**Background**

Purple martins nest in colonies and readily use houses that people put up. Garden owners want a multi-room martin house on a pole that stands in a ground socket. They check the nests every week in season, alone, and take the pole out of the ground for winter.

**Goals**

- Room for twelve pairs. Each compartment is at least 135 mm wide, deep and high inside, and opens separately without tools.
- Entrances measure 50 to 57 mm across, which suits martins, and can be closed out of season.
- In use, the lowest compartment is at least 1.9 m above the ground.
- For a check, one person standing on the ground brings every compartment within reach, with no door higher than 1.2 m. The nests stay level throughout.
- Raising the empty house takes a hand force of 90 N at most.
- If the owner lets go at any height, the house stays there under a downward load of 200 N.

**Constraints**

- Volume: 5,000 a year.
- The whole stands no more than 2.8 m above the ground, so that it can be put up without a ladder.
- The empty house weighs 6 kg at most. Nests and birds add 65 N.
- No rigid piece is longer than 1.45 m, for parcel delivery.
- The owner casts the concrete footing, which is no more than 600 mm deep.
- It stands outdoors all season, in rain and sun, from -30 to 60 °C, and withstands a wind of 30 m/s.
- The maker is a sheet-metal and tube shop. It can't swage tube ends or roll grooves into tube.

# The design

**What the colony and the owner ask**

The house weighs up to 6 kg, or 59 N, and a full colony adds 65 N. The 200 N that it must hold leaves a fair margin over that. A wind of 30 m/s has a pressure of 540 Pa. On 0.19 m² of house, with a drag factor of 1.2, it pushes with 123 N, high up on a slender pole.

**Move the house, not the pole**

A tilting pole would tip the nests, so the house has to come down upright. A telescoping pole could do that. At the brief's limits it needs 1.05 m of stroke and lifts the house with about 1.15 m of tube, some 76 N. But the owner pushes from below, with one hand left to set a pin, and nothing holds the house until the pin is in.

So the pole stands still and the house slides on it, pulled by a rope over a sheave at the top. The floor sits 2.03 m above the socket mouth when raised. It comes down about 1.34 m, to the clamps on the pole.

**Twelve rooms around a tube**

Twelve rooms in one storey, two deep and six long, would be 0.91 m long, with the end rooms centred 380 mm from the pole. Two storeys of six bring that to 152 mm, so an uneven colony tilts the house less. The body becomes 457 x 318 mm, with 178 mm storeys. Storeys of 152 mm would leave only 110 mm between the nest trays and the tie rods that carry the doors; 178 mm leaves 136 mm.

The pole runs through the middle, which keeps the weight on the axis. Each pair of centre dividers spreads into a duct for pole and rope. This costs each centre room 22 mm of depth. A body 305 mm wide would leave them 129 mm; 318 mm leaves 135 mm.

Walls and floors are 0.6 mm aluminium 3003. In steel of the same thickness, the four floor halves alone would add about 1.7 kg and break the mass limit. Turned-down rims of 12 mm stiffen the floors, which reach past the doors as porches with rails.

**A grip that the weight closes**

A cleat alone drops the house if the rope slips from the hand. A pin through the pole holds only at its holes. A tilting plate can grip anywhere. It is 2.5 mm steel with a 32.4 mm hole around the 31.75 mm pole, hinged 27 mm from the pole's axis under the floor. Two springs tilt it by about 8 degrees, until opposite edges of the hole bite.

The bites are then 6.9 mm apart in height, so the plate locks itself if friction exceeds 6.9 / (2 x 27) = 0.13. At 200 N each edge presses with 200 x 27 / 6.9 = 780 N. The plate must therefore be case-hardened, which the model doesn't specify yet, and not tumbled, so its edges stay sharp.

Hoisting drags the plate square, and it slips. To lower the house, the owner pulls the rope outward. The rope passes through an eyelet on a lever, 49 mm below the lever's pin and 6 mm to the pole side of it. A straight pull leaves the lever at rest; an outward pull swings it, and its toe pushes the plate nearly square.

**The top of the travel**

The sheave is nylon, with a 35 mm root for 4.8 mm polyester rope. At the top, flared notches in a steel bracket on the ceiling seat on two brass bushings beside the pole. They stop the house and keep it from turning. A ring 0.4 mm deep in the pole, just under the jaw, catches a raised house that creeps. The roof has an opening for the pulley head, and a cap fixed to the head covers it when the house is up.

**A pole that the house can pass**

The pole runs from 457 mm below the socket mouth to 2,407 mm above it. Two pieces won't do. To bring the highest door down to 1.2 m, the wider bottom piece must end no higher than about 0.69 m above the mouth. Even with the house at its lowest allowed height, the upper piece, with 135 mm of overlap, would then be about 1.65 m long, over the parcel limit. Three are 1,062, 595 and 1,343 mm long.

Stock tubes of 31.75, 38.1 and 44.45 mm nest with 0.75 mm of play before zinc. The slit bottom section and the slotted socket are clamped to take it up. The two sliding sections must join flush, so an outside coupling is ruled out, and swaged ends can't be made here. A turned sleeve goes inside instead. It is pressed into the top section and slides 100 mm into the centre one, where a pin stops it turning.

Wind bends the centre section most where it leaves the bottom one: 123 N x 1.60 m = 197 N·m, on a section modulus of 1,361 mm³, gives 145 MPa. The tube is S355.

**Doors that a finger opens**

Each door hooks onto a 4 mm tie rod, and its lower edge drops into a stainless spring clip. Pressing the clip frees it, and the door swings out over the rail. The rail stands 112 mm outside the rod; at 100 mm the door's lower edge would strike it. Swung well up, it lifts off for cleaning. A polyethylene plug closes each entrance in winter and lies under the nest tray in summer.

**Processes at this volume**

- **Repeated sheet parts:** 60,000 doors and 20,000 floor halves a year pay for progressive dies. These ask for one thickness per part, inside radii of at least that thickness, and reliefs at corners.
- **Roof and ceiling:** blanked, then bent.
- **Door clips:** formed from hard strip on a multi-slide.
- **Tubes:** cut, drilled, slit and hot-dip galvanised. The sleeve's seats are machined and masked from the zinc. The ring is ground.
- **Sheave and plugs:** moulded, with two slides each for groove and neck.
- **Bought:** screws, nuts, carriage bolts, clevis pins, clips, eyelets, rivet nuts and rope. Lowering takes in 2 x 1.34 = 2.7 m of rope, which is cut 4.6 m long.

**Order of assembly**

1. Join two floor halves, fit the door clips and bolt the lock underneath.
2. Add centre dividers, end panels, plugs, trays and short dividers; repeat for the second storey.
3. Add ceiling with bracket, gables and roof, then tie rods, doors and rails. The lock cover goes on last.
4. Concrete the socket to just below its slots, so that its mouth stands about 80 mm above ground. Clamp in the bottom section, fit the cleat, and clamp in the centre section.
5. Build the top section with sleeve, pulley head, cap and perch. Pass it down through the house with the rope reeved, and join the splice.

**Check against the brief**

- **Compartments:** met as drawn, with 135 mm asked each way. The eight end rooms are 151 mm wide and 157 mm deep, and the four centre ones keep 135.8 mm of depth at the duct, so bends and door play may take 0.8 mm at most. Trays leave 162 mm of height, with 152 mm under the seam rib that hangs into two of the lower rooms, and 136 mm under the tie rod just inside each door.
- **Separate opening:** met; each door has its own clip.
- **Entrances:** met; 54 mm wide and 56 mm high with the sill, within 50 to 57 mm, with a plug for each.
- **Raised height:** met; the lowest floor is at 2.11 m, above the 1.9 m asked. This is low for martins, which are usually housed at 3 m or more. The 2.8 m limit rules that out, but would allow 0.24 m more with a longer centre section.
- **Overall height:** met, 2.56 m of 2.8 m.
- **Reach when lowered:** met; the highest door ends at 1.12 m, below 1.2 m. The nests stay level.
- **Longest piece:** met; the top section is 1,343 mm, or 1,443 mm with its sleeve pressed in. That leaves 7 mm of the 1,450 mm, so the storeys can grow by hardly more unless the splice moves up.
- **Footing:** met, about 0.53 m deep of 0.6 m.
- **Winter removal:** the pole lifts out once the socket clamp's two bolts are loosened; to be tried by one person.
- **House mass:** estimated at 5.8 kg; to be weighed. This is 5.7 kg bare, and 0.14 kg for 3.2 m² of paint, 30 µm thick. A coat of 60 µm would use up the rest of the 6 kg, so the drawings must limit it.
- **Hand force:** estimated at 79 N with drag, of 90 N allowed; to be tested. A full colony makes it heavier.
- **Holding 200 N:** to be tested, above all on wet zinc and at the splice. If it slips, the plate's hinge must move farther out.
- **Wind:** the centre section has margin, with 145 of 355 MPa. Clamps, slotted mouths and the footing's width are to be worked out for 123 N x 2.21 m = 272 N·m at the socket mouth, then tested.
- **Weather and temperature:** to be tested.

Some weak spots stay open. I want the lock free with the rope at 25 degrees from the pole, but the smallest jaw on the thickest pole needs about 26. A lower toe would cure that, but leave a worn lock less tilt to bite with, so toe and jaw tolerance must be settled together before release. The splice's 0.1 mm of play lets the house move about 1 mm each way. Below its top seat the house can turn on the pole, and the roof opening is uncovered; it needs a flap, unless the buyer allows rain in during a check. An open door falls shut unless a hand holds it, which leaves the owner one hand for the nest, so the doors need a stay.

design.py (build123d, millimetres) builds the pieces and their assembly, and ends with product, the parts list, where each made piece names the folder of its shop programs. Its other words: bodies: what moves as one, the first standing still; joins: how the copies of a body hold; joints: a tree, each at 0 in the pose drawn; after: joints that move first; holds_by: the pair that keeps a setting, or hand, or load; stops: copies that meet at the end of a range; followers: pushed along until they touch; springs: their two ends; cables: drawn only; order: each copy with the way it comes from, and how far; show: about six seconds of the product at work; stands: false if it is held, hung or bolted down; mounted: what a wall, door or bench holds; limbs: a latch, tab or flap that bends as part of its piece; carries: the load of its use; yearly: how many are made in a year; spec: the ratings, loads, sizes and flows of such a product. Part 1 of 2:

FILE: design.py
"""Twelve-room purple martin house that is hoisted on a three-section pole in a ground socket."""

from math import acos, atan, cos, degrees, hypot, radians, sin, sqrt, tan

from build123d import *


# Pole: 1-1/4, 1-1/2 and 1-3/4 in steel tube. The socket stands on z = 0, and heights are from its mouth. It is set in concrete
# to just below its slots, so that its fingers and clamp stand free above the footing
POLE_D, POLE_WALL, POLE_CHAMFER = 31.75, 2.1, 0.5  # the chamfers lead the lock over the splice
BASE_D, BASE_WALL, BASE_TOP = 38.1, 2.8, 605
SOCKET_D, SOCKET_WALL, SOCKET_L, SOCKET_DEPTH = 44.45, 2.8, 610, 457
SLOT_W, SLOT_L, SOCKET_CLAMP_Z = 6.4, 75, -14
SPLICE_Z = 1064
SEAT_D, SEAT_L, SLEEVE_BORE, SLEEVE_LAP = 28, 102, 22, 100
SLEEVE_TIGHT, SLEEVE_SLIP = SEAT_D + 0.05, SEAT_D - 0.1  # pressed into the top section, pushed into the centre one
LEAD_L, LEAD_DROP = 4, 1
PIN_D, PIN_HOLE, PIN_SINK, PIN_L, KEY_PIN, KEY_SLOT = 6, 6.2, 8.5, 30.6, 88, 16
RING_Z, RING_W, RING_FLANK, RING_DEPTH = -25, 4, 1, 0.4  # just under the lock's jaw, from the floor of the raised house; ground, not rolled
CLAMP_T, CLAMP_W, CLAMP_WRAP, CLAMP_GAP, CLAMP_PITCH, CLAMP_Z = 2, 15, 130, 2.5, 29, 603
CLAMP_BOLT, SOCKET_BOLT, CLAMP_EAR, SQUARE = 32, 35, 11, 6.8  # square holes for the necks of DIN 603 M6 carriage bolts
LINK_T, LINK_W, EAR_FREE = 1.5, 16, 5  # thinner than the gap, so that the clamps grip before the bolts draw their ears onto the links; loose ears stand so many degrees open
CLEAT_T, CLEAT_W, CLEAT_L, CLEAT_FOOT, CLEAT_RISE, CLEAT_Z, CLEAT_SCREW = 4, 18, 182, 52, 14, 454, 11
RIVNUT_D, RIVNUT_L, RIVNUT_FLANGE, RIVNUT_BULGE = 7, 11.5, 1, 9

# House. Heights are from the top of the lower floor
HOUSE_Z = 2030
SHEET, ROOM, STOREY, BODY_L, BODY_W = 0.6, 152, 178, 457, 318  # a room's width, and a storey's height
FLOOR_L, FLOOR_W, RIM, SEAM_RIB_X = 470, 528, 12, 80
CEILING_RIM = 6  # leaves room to unhook the upper doors
LAP, JOGGLE, LAP_END, WELL_L, WELL_W = 12, 5, 212, 90, 38
FLANGE, FLANGE_SCREW, PANEL_SCREW_Y, RELIEF = 14, 8, 110, 1.6
DUCT_FLAT, DUCT_END, DUCT_Y, DIVIDER_SCREW_X, DIVIDER_SCREW_Z = 43, 65, 22, 90, (30, 146)
TAB_W, TAB_L, SEAM_TAB_X, SHORT_TAB_Y = 12, 5, 150, (30, 120)  # the tabs stay straight in their slots
DIVIDER_VENT_X, DIVIDER_VENT_Y = 120, 45
ROD_D, ROD_INSET, ROD_Z, ROD_END, ROD_THREAD = 4, 11, 152, 7, 10  # the rods are the doors' hinges, and their lock nuts only just meet the panels
DOOR_W, DOOR_FOOT, DOOR_TOP = 149.5, 6, 173.5
DOOR_EDGE, HOOK_R, HOOK_MOUTH, HOOK_OFFSET, HOOK_BACK, HOOK_TIP = 5, 2.3, 4.4, 0.8, 6, 3
ENTRANCE_D, ENTRANCE_Z, SILL_W, SILL_Z = 54, 61, 32, 32
VENT_D, VENT_X, VENT_Z = 12.7, 55, 160
PLUG_D, PLUG_H, PLUG_WALL, PLUG_PLAY, PLUG_BARB, PLUG_BEAD_Z = 68, 7, 1.2, 0.15, 0.4, 2.4  # the winter plugs lie under the trays in summer
CLIP_T, CLIP_W, CLIP_R, CLIP_SCREW, CLIP_PRESS = 0.5, 8, 2, 38, 9.5
CUTOUT, CUTOUT_Y = 9.5, (-1.5, 14)  # under the notch and for the tuck of each clip
TRAY_W, MID_TRAY_W, TRAY_L, TRAY_H, TRAY_X, TRAY_Y, DRAIN_D, DRAIN_PITCH = 135, 148, 146, 14, 145.5, 79, 6, 70
BAR_D, BAR_R, BAR_Y, BAR_END, BAR_Z = 6.35, 13, 260, 103, (17, 33, 49)  # far enough out for the doors to swing over
POST_T, POST_W, POST_X, POST_SCREW_Y, POST_HEEL = 1.2, 12, 160, 248, 7
KEEPER_H, KEEPER_LIP, KEEPER_FOOT = 41, 7, 13
KEEPER_PLAY, KEEPER_RIVET_Y, KEEPER_RIVET_Z = 0.3, 95, (21, 45)
ROOF_L, ROOF_PITCH, RIDGE_Z, EAVE_Y, LIP_L, LIP_RISE, ROOF_CORNER = 516, 21, 418.6, 196, 30, 25, 4
ROOF_T, CAP_T, OPENING_L, OPENING_W = 0.8, 1.2, 62, 84
GABLE_VENT_D, GABLE_VENTS = 9.5, ((0, 44), (-35, 30), (35, 30))
GABLE_FOOT, FOOT_L, CLIP_NUT_T = 85, 80, 0.5
ROOF_LUGS = ((60, 80), (140, 26))  # way down the slope and width; each takes a roof screw
CAP_L, CAP_SHAPE = 152, ((13, 0), (42, -10), (62, -28))
PERCH_D, PERCH_L, PERCH_Z, PERCH_TIP, PERCH_SCREW_X, SADDLE_L, SADDLE_W = 8, 516, 439, 2.5, 62, 13, 14

# Hoist
STEEL, GUIDE_D, ROPE_D, ROPE_SLOT_W = 1.5, 33, 4.8, 7
BRACKET_L, BRACKET_W, BRACKET_H, BRACKET_SCREW_X, NOTCH_MOUTH, ROPE_SLOT_L = 100, 46, 25, 38, 24, 60
BOLT_Z, BOLT_END, BUSH_D, BUSH_WALL, BUSH_L, BUSH_CHAMFER = 368, 9, 10, 1.8, 8, 0.4
YOKE_T, YOKE_GAP, YOKE_H, YOKE_KNEE, WING_ANGLE, WING_L, AXLE_Z = 2, 18, 56, 13, 60, 12, 31
SHEAVE_D, SHEAVE_ROOT, SHEAVE_W, SHEAVE_WALL, HUB_D, HUB_L, SHEAVE_BORE, DRAFT = 42, 35, 9, 2.4, 10, 17.2, 5.4, 2
GROOVE_FLARE, AXLE_D, AXLE_HOLE, WASHER_D, WASHER_T = 15, 5, 5.2, 19, 1.2
PIN_PLAY, E_GROOVE, E_CLIP_D, E_CLIP_T = 0.4, 4, 9, 0.7  # the clevis pins take DIN 6799 clips

# Rope lock; pins and screws as (x, z)
CASE_L, CASE_W, CASE_H = 122, 76, 30
CASE_SCREW_X, ROPE_X, KNOT_X = 52, 28, 39
PLATE_PIN, LEVER_PIN, COVER_SCREWS = (-27, -17), (34, -10.5), ((-50, -22), (50, -22))
PIVOT_HOLE, COVER_T, COVER_SLOT, COVER_HOLE_D = 6.4, 0.8, 11.5, 38
PLATE_T, PLATE_W, PLATE_L, JAW_D, KNUCKLE_CURL = 2.5, 72, 50, 32.4, 270  # the jaw has room for the zinc of the pole and for its splice
SPRING_Y, SPRING_GAP, SPRING_NOTCH = 22, 9, 9
WIRE_D, COIL_R, COIL_PITCH, COIL_TURNS, LEG_SLOPE, LEG_L, LEG_R = 1.4, 4.2, 1.6, 4, 25, 22, 2.8
LEVER_W, LEVER_L, LEVER_BACK, LEVER_WAIST, LEVER_FOOT, LEVER_SWING = 20, 49, 11, 6, 16, 25
TOE_L, TOE_DROP, TOE_RISE, HEEL_Z, EYELET_D = 19, 1, 3.5, 2, 8  # at rest the toe leaves the plate half as much tilt again as it needs
HAND_PULL, HAND_FEED, ROPE_TAIL = (346, 0, 1078), (505, 0, 783), 265  # where the owner holds the rope
ROPE_L = 4600  # as cut: the lowered house takes in twice its travel, and a knot near the free end keeps it from running out

M3_HOLE, M4_HOLE, M5_HOLE, M6_HOLE, RIVET_HOLE = 3.4, 4.5, 5.5, 6.6, 3.2
SHEET_SCREW_HOLE, SHEET_SCREW_PILOT = 4, 2.7

# Sizes that follow from those above
WALL_H, DIVIDER_H, ATTIC_Z = STOREY - SHEET, STOREY - 2 * SHEET, 2 * STOREY
PANEL_SCREW_X, ROD_Y, CLIP_Y = BODY_L / 2 - FLANGE_SCREW, BODY_W / 2 - ROD_INSET, BODY_W / 2 - CLIP_SCREW
ROD_L, BAR_X = BODY_L + 2 * ROD_END, (BODY_L + BAR_D) / 2
CENTRE_FOOT, POLE_TOP = CLEAT_Z + CLEAT_SCREW + RIVNUT_BULGE / 2, HOUSE_Z + BOLT_Z + BOLT_END  # the centre section rests on the upper rivet nut
CAP_Z = BOLT_Z + YOKE_H + WASHER_T
CASE_TOP = -2 * SHEET
CASE_ROOF = CASE_TOP - STEEL
COVER_Z = CASE_TOP - CASE_H - 3 * COVER_T
PLATE_DROP = (PIVOT_HOLE + PLATE_T) / 2
BITE = degrees(acos(POLE_D / hypot(JAW_D, PLATE_T)) - atan(PLATE_T / JAW_D))  # the tilt at which the jaw grips the pole
LEVER_TOP = CASE_ROOF - LEVER_PIN[1]
EYELET_X = ROPE_X - LEVER_PIN[0]  # a rope that is pulled straight down leaves the lever at rest
SWING_SIN, SWING_COS = sin(radians(LEVER_SWING)), cos(radians(LEVER_SWING))
COVER_MOUTH = LEVER_PIN[0] + (LEVER_BACK + (LEVER_PIN[1] - COVER_Z) * SWING_SIN) / SWING_COS  # its end stops the lever
TRAVEL = HOUSE_Z + LEVER_PIN[1] - LEVER_FOOT * SWING_SIN - LEVER_L * SWING_COS - CLAMP_Z - (CLAMP_PITCH + CLAMP_W) / 2
ROPE_R = (SHEAVE_ROOT + ROPE_D) / 2
SPRING_HEADING = -LEG_SLOPE - BITE
SPRING_WRAP = 360 * COIL_TURNS + 90 + SPRING_HEADING
SPRING_TAIL = (CASE_ROOF - PLATE_PIN[1] - (COIL_R + WIRE_D / 2) * cos(radians(LEG_SLOPE))) / sin(radians(LEG_SLOPE))
SPRING_RISE = COIL_PITCH * SPRING_WRAP / 360
SPRING_START = Vector(0, COIL_R, -SPRING_RISE / 2).rotate(Axis.Z, SPRING_HEADING)
SPRING_TIP = SPRING_START - Vector(SPRING_TAIL, 0).rotate(Axis.Z, SPRING_HEADING)
SPRING_DROP = PLATE_DROP + (PLATE_T + WIRE_D) / 2
CLIP_SHAPE = ((6, 0), (-6, 0), (-31, 9.5), (-33.5, 3), (-40, 3), (-38, 12.5),
              (-51.5, 5.5), (-53.5, -SHEET - CLIP_T), (-60.5, -SHEET - CLIP_T))  # foot, ramp, undercut notch, hump and tuck
RING_SHAPE = [(POLE_D / 2 - depth, HOUSE_Z + RING_Z - SPLICE_Z + z)
              for z, depth in ((-RING_W / 2, 0), (RING_FLANK - RING_W / 2, RING_DEPTH), (RING_W / 2 - RING_FLANK, RING_DEPTH), (RING_W / 2, 0))]
SLEEVE_SHAPE = ((SLEEVE_SLIP / 2 - LEAD_DROP, 0), (SLEEVE_SLIP / 2, LEAD_L), (SLEEVE_SLIP / 2, SLEEVE_LAP), (SLEEVE_TIGHT / 2, SLEEVE_LAP + 1),
                (SLEEVE_TIGHT / 2, 2 * SLEEVE_LAP - LEAD_L), (SLEEVE_TIGHT / 2 - LEAD_DROP, 2 * SLEEVE_LAP))
UP = (Align.CENTER, Align.CENTER, Align.MIN)
SLOPES = [Rot(0, 0, turn) * Rot(ROOF_PITCH, 0, 0) for turn in (0, 180)]


def polar(length, angle):
    return Vector(length, 0).rotate(Axis.Z, angle)


def both_sides(points):
    """A line from left to right, given its right half."""
    return [(-x, y) for x, y in reversed(points) if x] + list(points)


def folded(points, t=SHEET, radius=None, curl=None):
    """Section of a sheet about its middle line, with inside radii of t and, if given, a curl (radius, angle) at its end."""
    with BuildSketch() as section:
        with BuildLine():
            if len(points) > 2:
                FilletPolyline(*points, radius=radius or 1.5 * t)
            else:
                Line(*points)
            if curl:
                JernArc(points[-1], Vector(points[-1]) - Vector(points[-2]), curl[0] + t / 2, curl[1])
        trace(line_width=t)
    return section.sketch


def flange(length, leg, t=SHEET):
    """A square bend along x, at the edge of a sheet that lies on z = 0 toward -y; its outer face is y = 0."""
    with BuildPart() as part:
        with BuildSketch(Plane.YZ):
            add(folded([(-4 * t, t / 2), (-t / 2, t / 2), (-t / 2, leg)], t))
        extrude(amount=length / 2, both=True)
    return part.part


def channel(length, width, height, t=SHEET):
    """A channel along x, with its back on z = 0."""
    with BuildPart() as part:
        with BuildSketch(Plane.YZ):
            add(folded(both_sides([((width - t) / 2, t / 2), ((width - t) / 2, height)]), t))
        extrude(amount=length / 2, both=True)
    return part.part


def tabbed_wall(length, middle, tabs):
    """Outline of a divider: tabs below, and notches above for the tabs of the next storey."""
    with BuildSketch() as outline:
        with Locations((middle, DIVIDER_H / 2)):
            Rectangle(length, DIVIDER_H)
        with Locations(*[(x, 0) for x in tabs]):
            RectangleRounded(TAB_W, 2 * TAB_L, 2)
        with Locations(*[(x, DIVIDER_H) for x in tabs]):
            RectangleRounded(TAB_W + 4, 2 * TAB_L, 1, mode=Mode.SUBTRACT)
    return outline.sketch


def make_floor_half():
    inner = WELL_L / 2
    with BuildPart() as part:
        with BuildSketch():
            Rectangle(FLOOR_L - 4 * SHEET, FLOOR_W / 2 - 2 * SHEET, align=(Align.CENTER, Align.MAX))
            with Locations((-(inner + LAP_END) / 2, 0)):
                RectangleRounded(LAP_END - inner, 2 * LAP, 2)
            with Locations(((inner + LAP_END + RELIEF) / 2 - 2, 0)):
                RectangleRounded(LAP_END + RELIEF - inner + 4, WELL_W, 0.8, mode=Mode.SUBTRACT)
            RectangleRounded(WELL_L, WELL_W, 0.8, mode=Mode.SUBTRACT)
        extrude(amount=-SHEET)
        with BuildSketch(Plane.YZ.offset(inner)):  # this tongue laps under the other half, and its edge is turned down as a rib
            add(folded([(-WELL_W / 2, -SHEET / 2), (-LAP - JOGGLE, -SHEET / 2), (-LAP - 0.5, -1.5 * SHEET), (LAP, -1.5 * SHEET), (LAP, -RIM)]))
        extrude(amount=LAP_END - inner)
        with BuildSketch(), Locations((SEAM_RIB_X / 2, LAP)):  # the rib ends short of lock and dividers
            RectangleRounded(SEAM_RIB_X, 8 * SHEET, 0.5)
        extrude(amount=-RIM, mode=Mode.SUBTRACT)
        add(Pos(0, -FLOOR_W / 2) * Rot(180, 0, 0) * flange(FLOOR_L - 6 * SHEET, RIM))
        side = FLOOR_W / 2 - 3 * SHEET
        for way in (-1, 1):
            add(Pos(way * FLOOR_L / 2, -side / 2) * Rot(0, 0, 90 * way) * Rot(180, 0, 0) * flange(side, RIM))
        with BuildSketch():
            with Locations((0, -PANEL_SCREW_Y)), GridLocations(2 * PANEL_SCREW_X, 0, 2, 1):
                Circle(M3_HOLE / 2)
            with Locations((0, -POST_SCREW_Y)), GridLocations(2 * POST_X, 0, 2, 1):
                Circle(M3_HOLE / 2)
            with Locations((0, -CLIP_Y)), GridLocations(ROOM, 0, 3, 1):
                Circle(M3_HOLE / 2)
            with Locations(*[(0, -BODY_W / 2 - y) for y in CUTOUT_Y]), GridLocations(ROOM, 0, 3, 1):
                RectangleRounded(CUTOUT, CUTOUT, 0.5)
            with GridLocations(2 * CASE_SCREW_X, 0, 2, 1):
                Circle(M5_HOLE / 2)
            with GridLocations(2 * SEAM_TAB_X, 0, 2, 1):
                RectangleRounded(TAB_W + 1, 3 * SHEET, 0.5)
            with Locations(*[(0, -y) for y in SHORT_TAB_Y]), GridLocations(ROOM, 0, 2, 1):
                RectangleRounded(2 * SHEET, TAB_W + 1, 0.5)
        extrude(amount=-2 * SHEET, mode=Mode.SUBTRACT)
    return part.part


def make_end_panel():
    with BuildPart() as part:
        with BuildSketch(Plane.XZ):
            add(folded([(FLANGE, SHEET / 2), (SHEET / 2, SHEET / 2), (SHEET / 2, WALL_H - SHEET / 2), (FLANGE, WALL_H - SHEET / 2)]))
        extrude(amount=BODY_W / 2, both=True)
        with BuildSketch(Plane.YZ):
            with Locations((-ROD_Y, ROD_Z), (ROD_Y, ROD_Z)):
                Circle(M4_HOLE / 2)
            with Locations(*[(0, z) for z in KEEPER_RIVET_Z]), GridLocations(2 * KEEPER_RIVET_Y, 0, 2, 1):
                Circle(RIVET_HOLE / 2)
        extrude(amount=SHEET, mode=Mode.SUBTRACT)
        with Locations((FLANGE_SCREW, -PANEL_SCREW_Y), (FLANGE_SCREW, PANEL_SCREW_Y)):
            Hole(M3_HOLE / 2)
    return part.part


def make_rail_clip():
    """A pocket for the ends of a rail; its two tabs keep the rail from tipping on its posts."""
    lip, tab = -BAR_D - KEEPER_PLAY - SHEET / 2, KEEPER_LIP - RELIEF
    with BuildPart() as part:
        with BuildSketch():
            add(folded([(-SHEET / 2, KEEPER_FOOT + 2), (-SHEET / 2, 1.5 * SHEET), (lip, 1.5 * SHEET), (lip, -KEEPER_LIP)]))
        extrude(amount=KEEPER_H / 2 - 2 * SHEET, both=True)
        add([Plane.YZ.location * Pos(tab / 2 - KEEPER_LIP, 0, lip - SHEET / 2) * Rot(0, 0, turn) * Pos(0, KEEPER_H / 2) * flange(tab, BAR_D) for turn in (0, 180)])
        with Locations(Plane.YZ), Locations(*[(BAR_END - KEEPER_RIVET_Y, z - BAR_Z[1]) for z in KEEPER_RIVET_Z]):
            Hole(RIVET_HOLE / 2)
    return part.part


def make_centre_divider():
    length = BODY_L - 5
    with BuildPart() as part:
        with BuildSketch(Plane.XY.offset(-TAB_L)):  # a pair of them forms the duct for pole and rope
            add(folded(both_sides([(DUCT_FLAT, -DUCT_Y - SHEET / 2), (DUCT_END, -SHEET / 2), (length / 2, -SHEET / 2)])))
        extrude(amount=DIVIDER_H + TAB_L)
        with BuildSketch(Plane.XZ):
            add(tabbed_wall(length, 0, (-SEAM_TAB_X, SEAM_TAB_X)))
            with GridLocations(BODY_L, 0, 2, 1):
                RectangleRounded(2 * FLANGE + 2, 4, 0.8, mode=Mode.SUBTRACT)
            with Locations((0, VENT_Z)), GridLocations(DIVIDER_VENT_X, 0, 3, 1):
                Circle(VENT_D / 2, mode=Mode.SUBTRACT)
            with Locations(*[(0, z) for z in DIVIDER_SCREW_Z]), GridLocations(2 * DIVIDER_SCREW_X, 0, 2, 1):
                Circle(M3_HOLE / 2, mode=Mode.SUBTRACT)
        extrude(amount=2 * DUCT_Y, both=True, mode=Mode.INTERSECT)
    return part.part


def make_short_divider():
    length, middle = BODY_W / 2 - 2 * SHEET, -sum(SHORT_TAB_Y) / 2
    top = SHORT_TAB_Y[1] - SHORT_TAB_Y[0] - TAB_W - 4
    with BuildPart() as part:
        with BuildSketch(Plane.YZ):
            add(tabbed_wall(length, (length - BODY_W) / 2, [-y for y in SHORT_TAB_Y]))
            with Locations((middle, DIVIDER_H)):
                Rectangle(top + 2, 4 * SHEET, mode=Mode.SUBTRACT)
            with Locations((-ROD_Y, ROD_Z)):
                Circle(M4_HOLE / 2, mode=Mode.SUBTRACT)
            with Locations((-DIVIDER_VENT_Y, VENT_Z)):
                Circle(VENT_D / 2, mode=Mode.SUBTRACT)
        extrude(amount=SHEET / 2, both=True)
        add(Plane.YZ.location * Pos(middle, DIVIDER_H, -SHEET / 2) * flange(top, RIM))
    return part.part


def make_door():
    """Its turned edges end in open hooks. Shut, it has too little room to be lifted off the rod; swung well up, it unhooks."""
    foot, top, edge = DOOR_FOOT - ROD_Z, DOOR_TOP - ROD_Z, DOOR_EDGE - ROD_INSET
    nib, lip = HOOK_OFFSET - HOOK_MOUTH / 2, HOOK_OFFSET + HOOK_MOUTH / 2
    with BuildPart() as part:
        add(Pos(0, -ROD_INSET, (foot + top) / 2) * Rot(-90, 0, 0) * Rot(0, 0, 90) * channel(top - foot, DOOR_W, 2 * ROD_INSET))
        with BuildSketch(Plane.YZ) as side:
            Polygon((-ROD_INSET - 1, foot), (edge, foot), (edge, -3 * HOOK_TIP), (nib, -HOOK_TIP), (nib, -HOOK_OFFSET), (lip, -HOOK_OFFSET),
                    (lip, -HOOK_TIP), (HOOK_BACK, -HOOK_TIP), (HOOK_BACK, HOOK_BACK), (edge, top), (-ROD_INSET - 1, top), align=None)
            fillet(side.vertices().filter_by(lambda v: v.X > -ROD_INSET and abs(v.Y) > 1), 1)
            Circle(HOOK_R, mode=Mode.SUBTRACT)
            with Locations((HOOK_OFFSET, -HOOK_OFFSET)):  # the mouth lies aside, so that a nib keeps the open door on the rod until it is lifted
                Circle(HOOK_MOUTH / 2, mode=Mode.SUBTRACT)
        extrude(amount=DOOR_W, both=True, mode=Mode.INTERSECT)
        with BuildSketch(Plane.XZ.offset(ROD_INSET)), Locations((0, -ROD_Z)):
            with Locations((0, ENTRANCE_Z)):
                Circle(ENTRANCE_D / 2)
            with Locations((0, SILL_Z)):
                RectangleRounded(SILL_W, ENTRANCE_D / 2, 4, align=(Align.CENTER, Align.MIN))
            with Locations((-VENT_X, VENT_Z), (VENT_X, VENT_Z)):
                Circle(VENT_D / 2)
            with Locations((0, DOOR_FOOT)), GridLocations(DOOR_W, 0, 2, 1):  # the lower corners clear the bends of the rail
                RectangleRounded(DOOR_EDGE, 2 * DOOR_EDGE, 1)
        extrude(amount=-DOOR_EDGE, mode=Mode.SUBTRACT)
    return part.part

def make_plug():
    """A shallow cup whose bead snaps through an entrance; its flange also covers the sill."""
    neck, bead, seat = ENTRANCE_D / 2 - PLUG_PLAY, ENTRANCE_D / 2 + PLUG_BARB, PLUG_WALL + SHEET
    tip, draft = neck - PLUG_WALL / 2, PLUG_WALL * tan(radians(DRAFT))
    with BuildPart() as part:
        with BuildSketch(Plane.XZ) as section:
            Polygon((neck - PLUG_WALL, 0), (PLUG_D / 2 - draft, 0), (PLUG_D / 2, PLUG_WALL), (neck, PLUG_WALL), (neck, seat), (bead, PLUG_BEAD_Z),
                    (tip, PLUG_H), (0, PLUG_H), (0, PLUG_H - PLUG_WALL), (tip - PLUG_WALL, PLUG_H - PLUG_WALL), align=None)
            fillet(section.vertices().filter_by(lambda v: v.X > 0 and v.Y > PLUG_H / 2), PLUG_WALL / 2)
        revolve(axis=Axis.Z)
    return part.part

def make_door_clip():
    """The door's lower edge rides up the outer hump and drops into the notch; a finger frees it with some 8 N on the hump."""
    with BuildPart() as part:
        with BuildSketch(Plane.YZ):
            add(folded([(y, z + CLIP_T / 2) for y, z in CLIP_SHAPE], CLIP_T, CLIP_R + CLIP_T / 2))
        extrude(amount=CLIP_W / 2, both=True)
        Hole(M3_HOLE / 2)
    return part.part


def make_tray(width=TRAY_W):
    with BuildPart() as part:
        add(Pos(0, 0, TRAY_H) * Rot(180, 0, 90) * channel(TRAY_L, width, TRAY_H))
        with GridLocations(DRAIN_PITCH, DRAIN_PITCH, 2, 2):
            Hole(DRAIN_D / 2)
    return part.part


def make_centre_tray():
    with BuildPart() as part:
        add(make_tray(MID_TRAY_W))
        with BuildSketch(Pos(0, TRAY_Y)):  # clears the duct
            Polygon(*both_sides([(DUCT_FLAT + 2, -DUCT_Y - 3), (DUCT_END + 5, 0)]), align=None)
        extrude(amount=TRAY_H, mode=Mode.SUBTRACT)
    return part.part


def make_tie_rod():
    with BuildPart() as part:
        Cylinder(ROD_D / 2, ROD_L, rotation=(0, 90, 0))
        chamfer(part.edges().filter_by(GeomType.CIRCLE), 0.4)
    return part.part


def make_rail_bar():
    with BuildPart() as part:
        with BuildLine() as path:
            FilletPolyline(*both_sides([(BAR_X, 0), (BAR_X, BAR_Y - BAR_END)]), radius=BAR_R)
        with BuildSketch(Plane((-BAR_X, BAR_Y - BAR_END, 0), z_dir=(0, -1, 0))):
            Circle(BAR_D / 2)
        sweep(path=path.line)
    return part.part


def make_rail_post():
    upright = POST_SCREW_Y - BAR_Y + (BAR_D + POST_T) / 2
    with BuildPart() as part:
        with BuildSketch(Plane.YZ):
            add(folded([(POST_HEEL, POST_T / 2), (upright, POST_T / 2), (upright, BAR_Z[-1])], POST_T, curl=(BAR_D / 2, 180)))
        extrude(amount=POST_W / 2, both=True)
        Hole(M3_HOLE / 2)
    return part.part


def make_ceiling():
    with BuildPart() as part:
        add(Rot(180, 0, 0) * channel(BODY_L, BODY_W + 4 * SHEET, CEILING_RIM))
        with BuildSketch():
            Circle(COVER_HOLE_D / 2)
            SlotOverall(ROPE_SLOT_L + 2, ROPE_SLOT_W + 2)
            with GridLocations(2 * BRACKET_SCREW_X, 0, 2, 1):
                Circle(M5_HOLE / 2)
            with GridLocations(2 * PANEL_SCREW_X, 2 * PANEL_SCREW_Y, 2, 2):
                Circle(M3_HOLE / 2)
        extrude(amount=-SHEET, mode=Mode.SUBTRACT)
    return part.part


def make_bracket():
    seat = BOLT_Z - ATTIC_Z
    with BuildPart() as part:
        add(channel(BRACKET_L, BRACKET_W, BRACKET_H, STEEL))
        fillet(part.edges().filter_by(Axis.Y).group_by(Axis.Z)[-1], 8)
        with BuildSketch(Plane.XZ), Locations((0, seat)):  # flared notches seat on the bushings
            Circle(BUSH_D / 2 + 0.2)
            Polygon(*both_sides([(BUSH_D / 2 + 0.2, 0), (NOTCH_MOUTH / 2, BRACKET_H - seat)]), align=None)
        extrude(amount=BRACKET_W, both=True, mode=Mode.SUBTRACT)
        with BuildSketch():
            Circle(GUIDE_D / 2)
            SlotOverall(ROPE_SLOT_L, ROPE_SLOT_W)
            with GridLocations(2 * BRACKET_SCREW_X, 0, 2, 1):
                Circle(M5_HOLE / 2)
        extrude(amount=STEEL, mode=Mode.SUBTRACT)
    return part.part


def make_gable():
    peak = RIDGE_Z - ATTIC_Z - CLIP_NUT_T / cos(radians(ROOF_PITCH))
    half = BODY_W / 2 - 4
    lugs = [(Pos(0, peak) * Rot(0, 0, -way * ROOF_PITCH) * Pos(way * down, 0), width) for way in (-1, 1) for down, width in ROOF_LUGS]
    edges = lugs + [(Rot(0, 0, 180) * Pos(way * GABLE_FOOT, 0), FOOT_L) for way in (-1, 1)]
    with BuildPart() as part:
        with BuildSketch(Plane.YZ):
            Polygon(*both_sides([(0, peak), (half, peak - half * tan(radians(ROOF_PITCH))), (half, 0)])[::-1], align=None)
            with Locations(*GABLE_VENTS):
                Circle(GABLE_VENT_D / 2, mode=Mode.SUBTRACT)
            for edge, width in edges:
                with Locations(edge):
                    RectangleRounded(width + 2 * RELIEF, 6 * SHEET, 0.5, mode=Mode.SUBTRACT)
        extrude(amount=SHEET)
        add([Plane.YZ.location * edge * flange(width, FLANGE) for edge, width in edges])
        with Locations(*[Plane.YZ.location * lug * Pos(0, 0, FLANGE_SCREW) * Rot(-90, 0, 0) for lug, width in lugs]):
            Hole(SHEET_SCREW_HOLE / 2, 2 * SHEET)
        with Locations((FLANGE_SCREW, -PANEL_SCREW_Y), (FLANGE_SCREW, PANEL_SCREW_Y)):
            Hole(M3_HOLE / 2, 2 * SHEET)
    return part.part


def make_roof():
    ridge = ROOF_T / 2 / cos(radians(ROOF_PITCH))
    eave = Vector(EAVE_Y, ridge - EAVE_Y * tan(radians(ROOF_PITCH)))
    lip = eave + polar(LIP_L, LIP_RISE)
    with BuildPart() as part:
        with BuildSketch(Plane.YZ):
            add(folded(both_sides([(0, ridge), (eave.X, eave.Y), (lip.X, lip.Y)]), ROOF_T))
        extrude(amount=ROOF_L / 2, both=True)
        fillet(part.edges().filter_by(lambda e: abs(abs(e.center().Y) - lip.X) < 0.01), ROOF_CORNER)
        with BuildSketch(*SLOPES):  # the pulley head passes through the opening
            RectangleRounded(OPENING_L, OPENING_W, 12)
            with Locations(*[(0, -down) for down, width in ROOF_LUGS]), GridLocations(2 * PANEL_SCREW_X, 0, 2, 1):
                Circle(SHEET_SCREW_HOLE / 2)
        extrude(amount=2 * ROOF_T, both=True, mode=Mode.SUBTRACT)
    return part.part


def make_cap():
    with BuildPart() as part:
        with BuildSketch(Plane.YZ):
            add(folded(both_sides([(y, z + CAP_T / 2) for y, z in CAP_SHAPE]), CAP_T))
        extrude(amount=CAP_L / 2, both=True)
        Hole(M5_HOLE / 2)
        with GridLocations(2 * PERCH_SCREW_X, 0, 2, 1):
            Hole(M3_HOLE / 2)
    return part.part


def make_perch_support():
    seat = PERCH_Z - CAP_Z - CAP_T
    with BuildPart() as part:
        add(Rot(0, 0, 90) * channel(SADDLE_W, SADDLE_L, seat))
        Hole(M3_HOLE / 2)
        with Locations(Plane.YZ), Locations((0, seat)):
            Hole(PERCH_D / 2)
    return part.part


def make_perch():
    with BuildPart() as part:
        Cylinder(PERCH_D / 2, PERCH_L, rotation=(0, 90, 0))
        chamfer(part.edges().filter_by(GeomType.CIRCLE), PERCH_TIP)
        with GridLocations(2 * PERCH_SCREW_X, 0, 2, 1):
            Hole(M3_HOLE / 2)
    return part.part


def make_lock_case():
    with BuildPart() as part:
        add(Pos(0, 0, CASE_TOP) * Rot(180, 0, 0) * channel(CASE_L, CASE_W, CASE_H, STEEL))
        fillet(part.edges().filter_by(Axis.Y).group_by(Axis.Z)[0], 2)
        Hole(GUIDE_D / 2)
        with GridLocations(2 * CASE_SCREW_X, 0, 2, 1):
            Hole(M5_HOLE / 2)
        with Locations((ROPE_X, 0), (-KNOT_X, 0)):
            Hole(EYELET_D / 2)
        with Locations(Plane.XZ):
            with Locations(PLATE_PIN, LEVER_PIN):
                Hole(PIN_HOLE / 2)
            with Locations(*COVER_SCREWS):
                Hole(SHEET_SCREW_PILOT / 2)
    return part.part


def make_lock_cover():
    length, width, height = CASE_L + 4 * COVER_T, CASE_W + 2 * COVER_T, CASE_H + 2 * COVER_T
    with BuildPart() as part:
        with BuildSketch(Plane.XY.offset(COVER_Z)):
            Rectangle(length - 4 * COVER_T, width - 4 * COVER_T)
            Circle(COVER_HOLE_D / 2, mode=Mode.SUBTRACT)
            RectangleRounded(COVER_MOUTH, LEVER_W + 1, 1, align=(Align.MIN, Align.CENTER), mode=Mode.SUBTRACT)
        extrude(amount=COVER_T)
        for turn, along, across in ((0, length, width), (90, width, length), (180, length, width), (270, width, length)):
            add(Rot(0, 0, turn) * Pos(0, across / 2, COVER_Z) * flange(along - 6 * COVER_T, height, COVER_T))
        with BuildSketch(Plane.XZ):  # slots pass the heads of the pins
            for x, z in (PLATE_PIN, LEVER_PIN):
                with Locations((x, 0)):
                    SlotCenterToCenter(-2 * z, COVER_SLOT, rotation=90)
            with Locations(*COVER_SCREWS):
                Circle(SHEET_SCREW_HOLE / 2)
        extrude(amount=width, both=True, mode=Mode.SUBTRACT)
    return part.part


def make_lock_plate():
    """The weight of the house bears on the knuckles, tilts the plate, and makes the edges of its hole bite the pole."""
    jaw = (-PLATE_PIN[0] - PLATE_DROP * sin(radians(BITE))) / cos(radians(BITE))
    with BuildPart() as part:
        with BuildSketch(Plane.XZ):
            add(folded([(PLATE_L, -PLATE_DROP), (0, -PLATE_DROP)], PLATE_T, curl=(PIVOT_HOLE / 2, -KNUCKLE_CURL)))
        extrude(amount=PLATE_W / 2, both=True)
        fillet(part.edges().filter_by(Axis.Z).group_by(Axis.X)[-1], 6)
        with Locations((jaw, 0)):
            Hole(JAW_D / 2)
        with BuildSketch(), GridLocations(0, 2 * SPRING_Y, 1, 2):
            RectangleRounded(2 * SPRING_NOTCH, SPRING_GAP, 1.5)
        extrude(amount=2 * PLATE_DROP, both=True, mode=Mode.SUBTRACT)
    return part.part


def make_lock_spring():
    with BuildPart() as part:  # one leg lifts the plate, the other bears on the case
        with BuildLine() as path:
            coil = Rot(0, 0, SPRING_HEADING + 90) * Edge.make_helix(COIL_PITCH, SPRING_RISE, COIL_R, (0, 0, -SPRING_RISE / 2), lefthand=True)
            knee = coil @ 1 - (0, SPRING_DROP, 0)
            Line(SPRING_TIP, coil @ 0)
            add(coil)
            FilletPolyline(coil @ 1, knee, knee + (LEG_L - COIL_R, 0, 0), radius=LEG_R)
        with BuildSketch(path.wire() ^ 0):
            Circle(WIRE_D / 2)
        sweep(path=path.wire())
    return part.part


def make_lock_lever():
    """A rope that is pulled outward swings it, and its toe pushes the plate toward square with the pole."""
    bend, foot = LEVER_BACK - 2 * STEEL, 2 * STEEL - LEVER_L
    with BuildPart() as part:
        add(Pos(LEVER_BACK, 0) * Rot(0, -90, 0) * channel(2 * LEVER_L, LEVER_W, 2 * TOE_L, STEEL))
        with BuildSketch(Plane.XZ) as side:  # the toe lies over the free edge of the plate, and the lower tip backs the foot
            Polygon((LEVER_BACK + 1, foot), (LEVER_BACK + 1, HEEL_Z), (bend - 1, HEEL_Z), (0, LEVER_TOP), (-TOE_L, LEVER_TOP), (-TOE_L, -TOE_DROP),
                    (-LEVER_WAIST, TOE_RISE), (-LEVER_WAIST, -LEVER_L / 3), (-LEVER_FOOT, STEEL + 0.1 - LEVER_L), (bend - 1, foot), align=None)
            fillet(side.vertices().filter_by(lambda v: v.X < 0), 1)
            Circle(PIVOT_HOLE / 2, mode=Mode.SUBTRACT)
        extrude(amount=LEVER_W, both=True, mode=Mode.INTERSECT)
        add(Pos(LEVER_BACK, 0, -LEVER_L) * Rot(0, -90, 0) * Rot(0, 0, 90) * flange(LEVER_W - 6 * STEEL + 1, LEVER_BACK + LEVER_FOOT, STEEL))
        with BuildSketch(Plane.XY.offset(-LEVER_L)), Locations((-LEVER_FOOT / 2, 0)):
            RectangleRounded(LEVER_FOOT, LEVER_W, 1)
        extrude(amount=STEEL)
        with Locations((EYELET_X, 0, -LEVER_L)):
            Hole(EYELET_D / 2, 2 * STEEL)
    return part.part


def make_pulley_head():
    leg, cheek = (POLE_D + YOKE_T) / 2, (YOKE_GAP + YOKE_T) / 2
    corner = leg * tan(radians(WING_ANGLE / 2))
    wing = Vector(corner, leg) + polar(WING_L, -WING_ANGLE)
    with BuildPart() as part:
        with BuildSketch(Plane.YZ):
            add(folded(both_sides([(cheek, YOKE_H - YOKE_T / 2), (cheek, YOKE_KNEE + leg - cheek), (leg, YOKE_KNEE), (leg, -BOLT_END)]), YOKE_T))
        extrude(amount=(leg - 1.5 * YOKE_T) * tan(radians(WING_ANGLE / 2)), both=True)
        with BuildSketch(), PolarLocations(0, 2):  # wings hug the tube, so that the head can't rock on its bolt
            add(folded(both_sides([(corner, leg), (wing.X, wing.Y)]), YOKE_T))
        extrude(amount=BOLT_END, both=True)
        with Locations((0, 0, YOKE_H)):
            Hole(AXLE_D / 2, YOKE_T)
        with Locations(Plane.XZ):
            Hole(M6_HOLE / 2)
            with Locations((0, AXLE_Z)):
                Hole(AXLE_HOLE / 2)
    return part.part


def make_sheave():
    slope, rim, groove = tan(radians(DRAFT)), SHEAVE_ROOT / 2 - SHEAVE_WALL, ROPE_D / 2 + 0.1
    with BuildPart() as part:
        with BuildSketch(Plane.XZ) as section:
            Polygon((SHEAVE_BORE / 2, 0), (SHEAVE_D / 2, 0), (SHEAVE_D / 2, SHEAVE_W / 2), (rim + slope * SHEAVE_W / 2, SHEAVE_W / 2),
                    (rim, SHEAVE_WALL / 2), (HUB_D / 2 + slope * HUB_L / 2, SHEAVE_WALL / 2), (HUB_D / 2, HUB_L / 2),
                    (SHEAVE_BORE / 2 + 0.1, HUB_L / 2), align=None)
            fillet(section.vertices().group_by(Axis.Y)[1], 1)
            mirror(about=Plane.XZ)
            with BuildSketch(mode=Mode.SUBTRACT) as vee:
                with Locations((SHEAVE_ROOT / 2 + groove - groove / sin(radians(GROOVE_FLARE)), 0)):
                    Polygon((0, 0), polar(SHEAVE_D, -GROOVE_FLARE), polar(SHEAVE_D, GROOVE_FLARE), align=None)
                fillet(vee.vertices().sort_by(Axis.X)[0], groove)
        revolve(axis=Axis.Z)
    return part.part


def tube(d, wall, length, holes=()):
    """A tube that stands on z = 0, with cross holes (height, diameter, the plane that they cross)."""
    with BuildPart() as part:
        Cylinder(d / 2, length, align=UP)
        Hole(d / 2 - wall)
        for z, size, plane in holes:
            with Locations(plane), Locations((0, z)):
                Hole(size / 2)
    return part.part


def make_bushing():
    with BuildPart() as part:
        add(tube(BUSH_D, BUSH_WALL, BUSH_L))
        chamfer(part.edges().filter_by(GeomType.CIRCLE).group_by(SortBy.RADIUS)[-1].sort_by(Axis.Z)[-1], BUSH_CHAMFER)
    return part.part


def pole_section(length, holes=()):
    """A tube that the house slides on."""
    with BuildPart() as part:
        add(tube(POLE_D, POLE_WALL, length, holes))
        chamfer(part.edges().filter_by(GeomType.CIRCLE).group_by(SortBy.RADIUS)[-1], POLE_CHAMFER)
    return part.part


def make_top_section():
    with BuildPart() as part:
        add(pole_section(POLE_TOP - SPLICE_Z, [(POLE_TOP - BOLT_END - SPLICE_Z, M6_HOLE, Plane.XZ)]))
        Hole(SEAT_D / 2, SEAT_L)
        with BuildSketch(Plane.XZ):  # should the raised house creep, the jaw drops into this ring
            Polygon(*RING_SHAPE, align=None)
        revolve(axis=Axis.Z, mode=Mode.SUBTRACT)
    return part.part


def make_centre_section():
    length = SPLICE_Z - CENTRE_FOOT
    with BuildPart() as part:
        add(pole_section(length))
        with Locations((0, 0, length)):
            Hole(SEAT_D / 2, SEAT_L)
        with Locations(*[Pos(way * POLE_D / 2, 0, length - KEY_PIN) * Rot(0, 90 * way, 0) for way in (-1, 1)]):
            CounterSinkHole(PIN_HOLE / 2, PIN_SINK / 2, 2 * POLE_WALL, 90)
    return part.part


def make_splice_pin():
    """Both ends are peened into the countersinks, below the face of the tube."""
    head = (PIN_SINK - POLE_D + PIN_L) / 2
    with BuildPart() as part:
        with BuildSketch():
            Polygon(*both_sides([(PIN_L / 2 - head + PIN_D / 2, PIN_D / 2), (PIN_L / 2, head), (PIN_L / 2, 0)])[::-1], align=None)
        revolve(axis=Axis.X)
    return part.part


def make_bottom_section():
    with BuildPart() as part:
        add(tube(BASE_D, BASE_WALL, SOCKET_DEPTH + BASE_TOP))
        with Locations(Plane.YZ.offset(BASE_D / 2)), Locations((0, SOCKET_DEPTH + CLEAT_Z)), GridLocations(0, 2 * CLEAT_SCREW, 1, 2):
            Hole(RIVNUT_D / 2, 2 * BASE_WALL)
        with BuildSketch(Plane.YZ), Locations((0, SOCKET_DEPTH + BASE_TOP)):  # the lower clamp closes the slit mouth on the centre section
            SlotOverall(2 * SLOT_L, SLOT_W, rotation=90)
        extrude(amount=BASE_D, both=True, mode=Mode.SUBTRACT)
    return part.part


def make_sleeve():
    with BuildPart() as part:
        with BuildSketch(Plane.XZ):
            Polygon((SLEEVE_BORE / 2, 0), *SLEEVE_SHAPE, (SLEEVE_BORE / 2, 2 * SLEEVE_LAP), align=None)
        revolve(axis=Axis.Z)
        with BuildSketch(Plane.YZ):  # straddles the key pin, and so lines the sheave up with the cleat
            SlotOverall(2 * KEY_SLOT, SLOT_W, rotation=90)
        extrude(amount=SEAT_D, both=True, mode=Mode.SUBTRACT)
    return part.part


def make_socket():
    with BuildPart() as part:
        add(Pos(0, 0, -SOCKET_L) * tube(SOCKET_D, SOCKET_WALL, SOCKET_L, [(SOCKET_L - SOCKET_DEPTH - PIN_D / 2, PIN_D, Plane.XZ)]))
        with BuildSketch(Plane.YZ, Plane.XZ):  # four fingers, which the clamp closes on the pole
            SlotOverall(2 * SLOT_L, SLOT_W, rotation=90)
        extrude(amount=SOCKET_D, both=True, mode=Mode.SUBTRACT)
    return part.part


def make_clamp(d=POLE_D, bolt=CLAMP_BOLT):
    """Half a clamp for a tube of diameter d. It meets the tube before its ears close, so that the bolts squeeze the tube."""
    radius, ear, flank = (d + CLAMP_T) / 2, (CLAMP_GAP + CLAMP_T) / 2, radians(CLAMP_WRAP / 2)
    apex = radius / cos(flank)
    with BuildPart() as part:
        with BuildSketch():
            line = both_sides([(0, -apex), ((apex - ear) / tan(flank), -ear), (bolt + CLAMP_EAR, -ear)])
            add(folded(line, CLAMP_T, [2 * CLAMP_T, radius, 2 * CLAMP_T]))
        extrude(amount=CLAMP_W / 2, both=True)
        fillet(part.edges().filter_by(Axis.Y).filter_by(lambda e: abs(e.center().X) > bolt), 2.5)
        with BuildSketch(Plane.XZ), GridLocations(2 * bolt, 0, 2, 1):
            RectangleRounded(SQUARE, SQUARE, 0.5)
        extrude(amount=d, mode=Mode.SUBTRACT)
    return part.part

def make_link():
    with BuildPart() as part:
        with BuildSketch(Plane.XZ):
            RectangleRounded(LINK_W, CLAMP_PITCH + CLAMP_W, 5)
            with GridLocations(0, CLAMP_PITCH, 1, 2):
                RectangleRounded(SQUARE, SQUARE, 0.5, mode=Mode.SUBTRACT)
        extrude(amount=LINK_T / 2, both=True)
    return part.part


def make_cleat():
    horn = CLEAT_T / 2 + CLEAT_RISE
    with BuildPart() as part:
        with BuildSketch():
            add(folded(both_sides([(CLEAT_FOOT / 2, CLEAT_T / 2), (CLEAT_FOOT / 2 + CLEAT_RISE, horn), (CLEAT_L / 2, horn)]), CLEAT_T, 2.5 * CLEAT_T))
        extrude(amount=CLEAT_W / 2, both=True)
        with BuildSketch(Plane.XZ):
            SlotOverall(CLEAT_L, CLEAT_W)
            with GridLocations(2 * CLEAT_SCREW, 0, 2, 1):
                Circle(M5_HOLE / 2, mode=Mode.SUBTRACT)
        extrude(amount=2 * horn, both=True, mode=Mode.INTERSECT)
    return part.part

# Bought parts
def pan_screw(d, length, head_d, head_h, point=0):
    with BuildPart() as part:
        Cylinder(head_d / 2, head_h, align=UP)
        fillet(part.edges().sort_by(Axis.Z)[-1], head_h / 2)
        with BuildSketch(Plane.XY.offset(head_h)), PolarLocations(0, 2, angular_range=180):
            Rectangle(head_d / 2, d / 5)
        extrude(amount=-head_h / 2, mode=Mode.SUBTRACT)
        with Locations((0, 0, point - length)):
            Cylinder(d / 2, length - point, align=UP)
            if point:
                Cone(d / 10, d / 2, point, align=(Align.CENTER, Align.CENTER, Align.MAX))
    return part.part


def nut(d, flats, height, dome=0):
    with BuildPart() as part:
        with BuildSketch():
            RegularPolygon(flats / 2, 6, major_radius=False)
        extrude(amount=height)
        if dome:
            Cylinder(flats / 2 - 0.2, dome, align=UP)
            fillet(part.edges().sort_by(Axis.Z)[-1], flats / 2 - 0.4)
        Cylinder(d / 2, dome - 1.5 if dome else height, align=UP, mode=Mode.SUBTRACT)
    return part.part


def washer_nut(d, flats, height, washer):
    """A nut with a captive toothed washer, pressed flat."""
    with BuildPart() as part:
        add(tube(1.15 * flats, (1.15 * flats - d) / 2, washer))
        add(Pos(0, 0, washer) * nut(d, flats, height))
    return part.part


def rivet_nut():
    """As set in the wall of the bottom section."""
    grip = BASE_D / 2 - sqrt((BASE_D / 2 - BASE_WALL) ** 2 - (RIVNUT_BULGE / 2) ** 2)
    with BuildPart() as part:
        Cylinder(5, RIVNUT_FLANGE, align=UP)
        with Locations((0, 0, RIVNUT_FLANGE - RIVNUT_L)):
            Cylinder(RIVNUT_D / 2, RIVNUT_L, align=UP)
        with Locations((0, 0, -grip - 1.5)):
            Cylinder(RIVNUT_BULGE / 2, 1.5, align=UP)
        Hole(2.5)
    return part.part


def hex_bolt(d, length, flats, head_h):
    with BuildPart() as part:
        with BuildSketch():
            RegularPolygon(flats / 2, 6, major_radius=False)
        extrude(amount=head_h)
        with Locations((0, 0, -length)):
            Cylinder(d / 2, length, align=UP)
    return part.part


def round_head(d, height):
    with BuildPart() as part:
        with BuildSketch(Plane.XZ):
            with BuildLine():
                TangentArc((0, height), (d / 2, 0.2), tangent=(1, 0))
                Polyline((d / 2, 0.2), (d / 2, 0), (0, 0), (0, height))
            make_face()
        revolve(axis=Axis.Z)
    return part.part


def carriage_bolt():
    with BuildPart() as part:
        add(round_head(16, 3.5))
        with Locations((0, 0, -4)):
            Box(6, 6, 4, align=UP)
        with Locations((0, 0, -16)):
            Cylinder(3, 16, align=UP)
    return part.part


def rivet(d, grip):
    with BuildPart() as part:
        add(round_head(1.75 * d, 0.6 * d))
        add(Pos(0, 0, -grip) * Rot(180, 0, 0) * round_head(1.75 * d, 0.6 * d))
        with Locations((0, 0, -grip)):
            Cylinder(d / 2, grip, align=UP)
    return part.part


def clevis_pin(d, length, grip):
    """With a groove for a clip, just beyond the grip."""
    with BuildPart() as part:
        Cylinder(d - 1, 2, align=UP)
        with Locations((0, 0, -length)):
            Cylinder(d / 2, length, align=UP)
        chamfer([part.edges().sort_by(Axis.Z)[n] for n in (0, -1)], 0.5)
        add(Pos(0, 0, -grip - PIN_PLAY - E_CLIP_T - 0.05) * tube(E_CLIP_D, (E_CLIP_D - E_GROOVE) / 2, E_CLIP_T + 0.05), mode=Mode.SUBTRACT)
    return part.part


def split_ring(d, wall, length, gap=0.8):
    """A spring pin, a lock washer or an E-clip."""
    with BuildPart() as part:
        add(tube(d, wall, length))
        Box(d, gap, length, align=(Align.MIN, Align.CENTER, Align.MIN), mode=Mode.SUBTRACT)
    return part.part


def clip_nut():
    """A U of spring strip that is pushed over the edge of a gable's lug."""
    over, under, fold = -CLIP_NUT_T / 2, -SHEET - 1.5 * CLIP_NUT_T, FLANGE - FLANGE_SCREW
    with BuildPart() as part:
        with BuildSketch(Plane.XZ):
            add(folded([(-5, over), (fold, over)], CLIP_NUT_T, curl=(SHEET / 2, -180)))
            add(folded([(-5, under), (fold, under)], CLIP_NUT_T))
        extrude(amount=5.5, both=True)
        Hole(SHEET_SCREW_PILOT / 2)
        Hole(SHEET_SCREW_HOLE / 2, SHEET)
    return part.part


def eyelet():
    with BuildPart() as part:
        Cylinder(EYELET_D / 2, STEEL, align=UP)
        with Locations((0, 0, -0.6), (0, 0, STEEL)):
            Cylinder(EYELET_D / 2 + 1.2, 0.6, align=UP)
        Hole(EYELET_D / 2 - 0.8)
    return part.part


# Places
MOUTH = Pos(0, 0, SOCKET_L)
HOUSE, FLIP, FRONT, BACK = MOUTH * Pos(0, 0, HOUSE_Z), Rot(180, 0, 0), Rot(90, 0, 0), Rot(-90, 0, 0)
TURNS = [Rot(0, 0, 0), Rot(0, 0, 180)]
STOREYS = [HOUSE, HOUSE * Pos(0, 0, STOREY)]
HALVES = [storey * turn for storey in STOREYS for turn in TURNS]
ENDS = [half * Pos(-BODY_L / 2, 0) for half in HALVES]
BAYS = [half * Pos(x, 0) for half in HALVES for x in (-ROOM, 0, ROOM)]
HINGES = [bay * Pos(0, -ROD_Y, ROD_Z) for bay in BAYS]
ROOMS = [half * Pos(x, -TRAY_Y) for half in HALVES for x in (-TRAY_X, 0, TRAY_X)]
CLIPS = [bay * Pos(0, -CLIP_Y) for bay in BAYS]
POSTS = [half * Pos(x, -POST_SCREW_Y) for half in HALVES for x in (-POST_X, POST_X)]
ATTIC, RIDGE, CAP, HEAD = (HOUSE * Pos(0, 0, z) for z in (ATTIC_Z, RIDGE_Z, CAP_Z, BOLT_Z))
ROOF_SCREWS = [RIDGE * slope * Pos(0, -down) * turn * Pos(-PANEL_SCREW_X, 0) for slope in SLOPES for turn in TURNS for down, width in ROOF_LUGS]
SADDLES = [CAP * Pos(x, 0) for x in (-PERCH_SCREW_X, PERCH_SCREW_X)]
PLATE = HOUSE * Pos(PLATE_PIN[0], 0, PLATE_PIN[1]) * Rot(0, -BITE, 0)
LEVER = HOUSE * Pos(LEVER_PIN[0], 0, LEVER_PIN[1])
SPRINGS = [PLATE * Pos(0, y) * FRONT for y in (-SPRING_Y, SPRING_Y)]
EYELET, SHEAVE = LEVER * Pos(EYELET_X, 0, -LEVER_L), HEAD * Pos(0, 0, AXLE_Z)
LOCK_PINS, YOKE_W = [HOUSE * Pos(x, -CASE_W / 2, z) * FRONT for x, z in (PLATE_PIN, LEVER_PIN)], YOKE_GAP + 2 * YOKE_T
AXLE = SHEAVE * FRONT * Pos(0, 0, YOKE_W / 2)
FAIRLEAD, KNOT = HOUSE * Pos(ROPE_X, 0, CASE_ROOF), HOUSE * Pos(-KNOT_X, 0, CASE_ROOF)
CLEAT = MOUTH * Pos(BASE_D / 2 + RIVNUT_FLANGE, 0, CLEAT_Z)
CLEAT_SCREWS = [CLEAT * Pos(0, 0, z) * Rot(0, 90, 0) for z in (CLEAT_SCREW, -CLEAT_SCREW)]
CLAMPS = [MOUTH * Pos(0, 0, z) for z in (CLAMP_Z + CLAMP_PITCH / 2, CLAMP_Z - CLAMP_PITCH / 2, SOCKET_CLAMP_Z)]
CLAMP_BOLTS = [clamp * Pos(way * x, 0) for clamp, x in zip(CLAMPS, (CLAMP_BOLT, CLAMP_BOLT, SOCKET_BOLT)) for way in (-1, 1)]
EAR, CHEEK = CLAMP_GAP / 2 + CLAMP_T, POLE_D / 2 + YOKE_T

# Screws with their nuts: the place of the head, and the thickness that they clamp
CLIP_JOINTS = [(clip * Pos(0, 0, CLIP_T), CLIP_T + SHEET) for clip in CLIPS]
POST_JOINTS = [(post * Pos(0, 0, POST_T), POST_T + SHEET) for post in POSTS]
DIVIDER_JOINTS = [(storey * Pos(x, -SHEET, z) * FRONT, 2 * SHEET) for storey in STOREYS for x in (-DIVIDER_SCREW_X, DIVIDER_SCREW_X) for z in DIVIDER_SCREW_Z]
PANEL_JOINTS = [(level * turn * Pos(x, -PANEL_SCREW_Y, SHEET), layers * SHEET)
                for level, layers in zip([*STOREYS, ATTIC], (2, 3, 3)) for turn in TURNS for x in (-PANEL_SCREW_X, PANEL_SCREW_X)]
GUIDE_JOINTS = [*[(HOUSE * turn * Pos(CASE_SCREW_X, 0), 2 * SHEET + STEEL) for turn in TURNS],
                *[(ATTIC * turn * Pos(BRACKET_SCREW_X, 0, STEEL), SHEET + STEEL) for turn in TURNS]]

if __name__ == "__main__":
    floor_half, end_panel, rail_clip, door, door_clip = make_floor_half(), make_end_panel(), make_rail_clip(), make_door(), make_door_clip()
    centre_divider, short_divider, tray, centre_tray = make_centre_divider(), make_short_divider(), make_tray(), make_centre_tray()
    tie_rod, rail_bar, rail_post, gable, support = make_tie_rod(), make_rail_bar(), make_rail_post(), make_gable(), make_perch_support()
    upper_clamp, lower_clamp, socket_clamp = make_clamp(), make_clamp(BASE_D), make_clamp(SOCKET_D, SOCKET_BOLT)
    link, bushing, clamp_bolt, roof_nut = make_link(), make_bushing(), carriage_bolt(), clip_nut()
    m3_screw, m5_screw, perch_screw = pan_screw(3, 6, 5.6, 2.4), pan_screw(5, 10, 9.5, 3.7), pan_screw(3, 22, 5.6, 2.4)
    sheet_screw, cleat_screw = pan_screw(3.5, 9.5, 6.6, 2.9, 2.8), pan_screw(5, 16, 9.5, 3.7)
    m3_nut, m5_nut, m6_nut, acorn_nut = washer_nut(3, 5.5, 2.4, 0.4), washer_nut(5, 8, 4, 0.6), nut(6, 10, 5.2), nut(4, 7, 5.6, 9.6)
    clip_rivet, lock_pin, rope_eyelet, lock_spring, plug = rivet(3, 2 * SHEET), clevis_pin(PIN_D, 80, CASE_W), eyelet(), make_lock_spring(), make_plug()
    e_clip = split_ring(E_CLIP_D, (E_CLIP_D - E_GROOVE) / 2, E_CLIP_T, 3.3)
    lock_washer, cleat_washer, cleat_nut = split_ring(11.8, 2.7, 1.6), split_ring(9.2, 2, 1.2), rivet_nut()
    cap_washer = tube(WASHER_D, (WASHER_D - 5.3) / 2, WASHER_T)
    assembly = Compound(children=[
        MOUTH * make_socket(),  # Ground socket-1
        MOUTH * Pos(0, 25, -SOCKET_DEPTH - PIN_D / 2) * FRONT * split_ring(PIN_D, 1.2, 50),  # Socket pin-1
        MOUTH * Pos(0, 0, -SOCKET_DEPTH) * make_bottom_section(),  # Bottom section-1
        MOUTH * Pos(0, 0, CENTRE_FOOT) * make_centre_section(),  # Centre section-1
        MOUTH * Pos(0, 0, SPLICE_Z) * make_top_section(),  # Top section-1
        MOUTH * Pos(0, 0, SPLICE_Z - SLEEVE_LAP) * make_sleeve(),  # Splice sleeve-1
        MOUTH * Pos(0, 0, SPLICE_Z - KEY_PIN) * make_splice_pin(),  # Splice pin-1
        *[CLAMPS[0] * turn * upper_clamp for turn in TURNS],  # Upper clamp
        *[CLAMPS[1] * turn * lower_clamp for turn in TURNS],  # Lower clamp
        *[CLAMPS[2] * turn * socket_clamp for turn in TURNS],  # Socket clamp
        *[MOUTH * Pos(x, 0, CLAMP_Z) * link for x in (-CLAMP_BOLT, CLAMP_BOLT)],  # Link
        *[place * Pos(0, -EAR) * FRONT * clamp_bolt for place in CLAMP_BOLTS],  # Carriage bolt
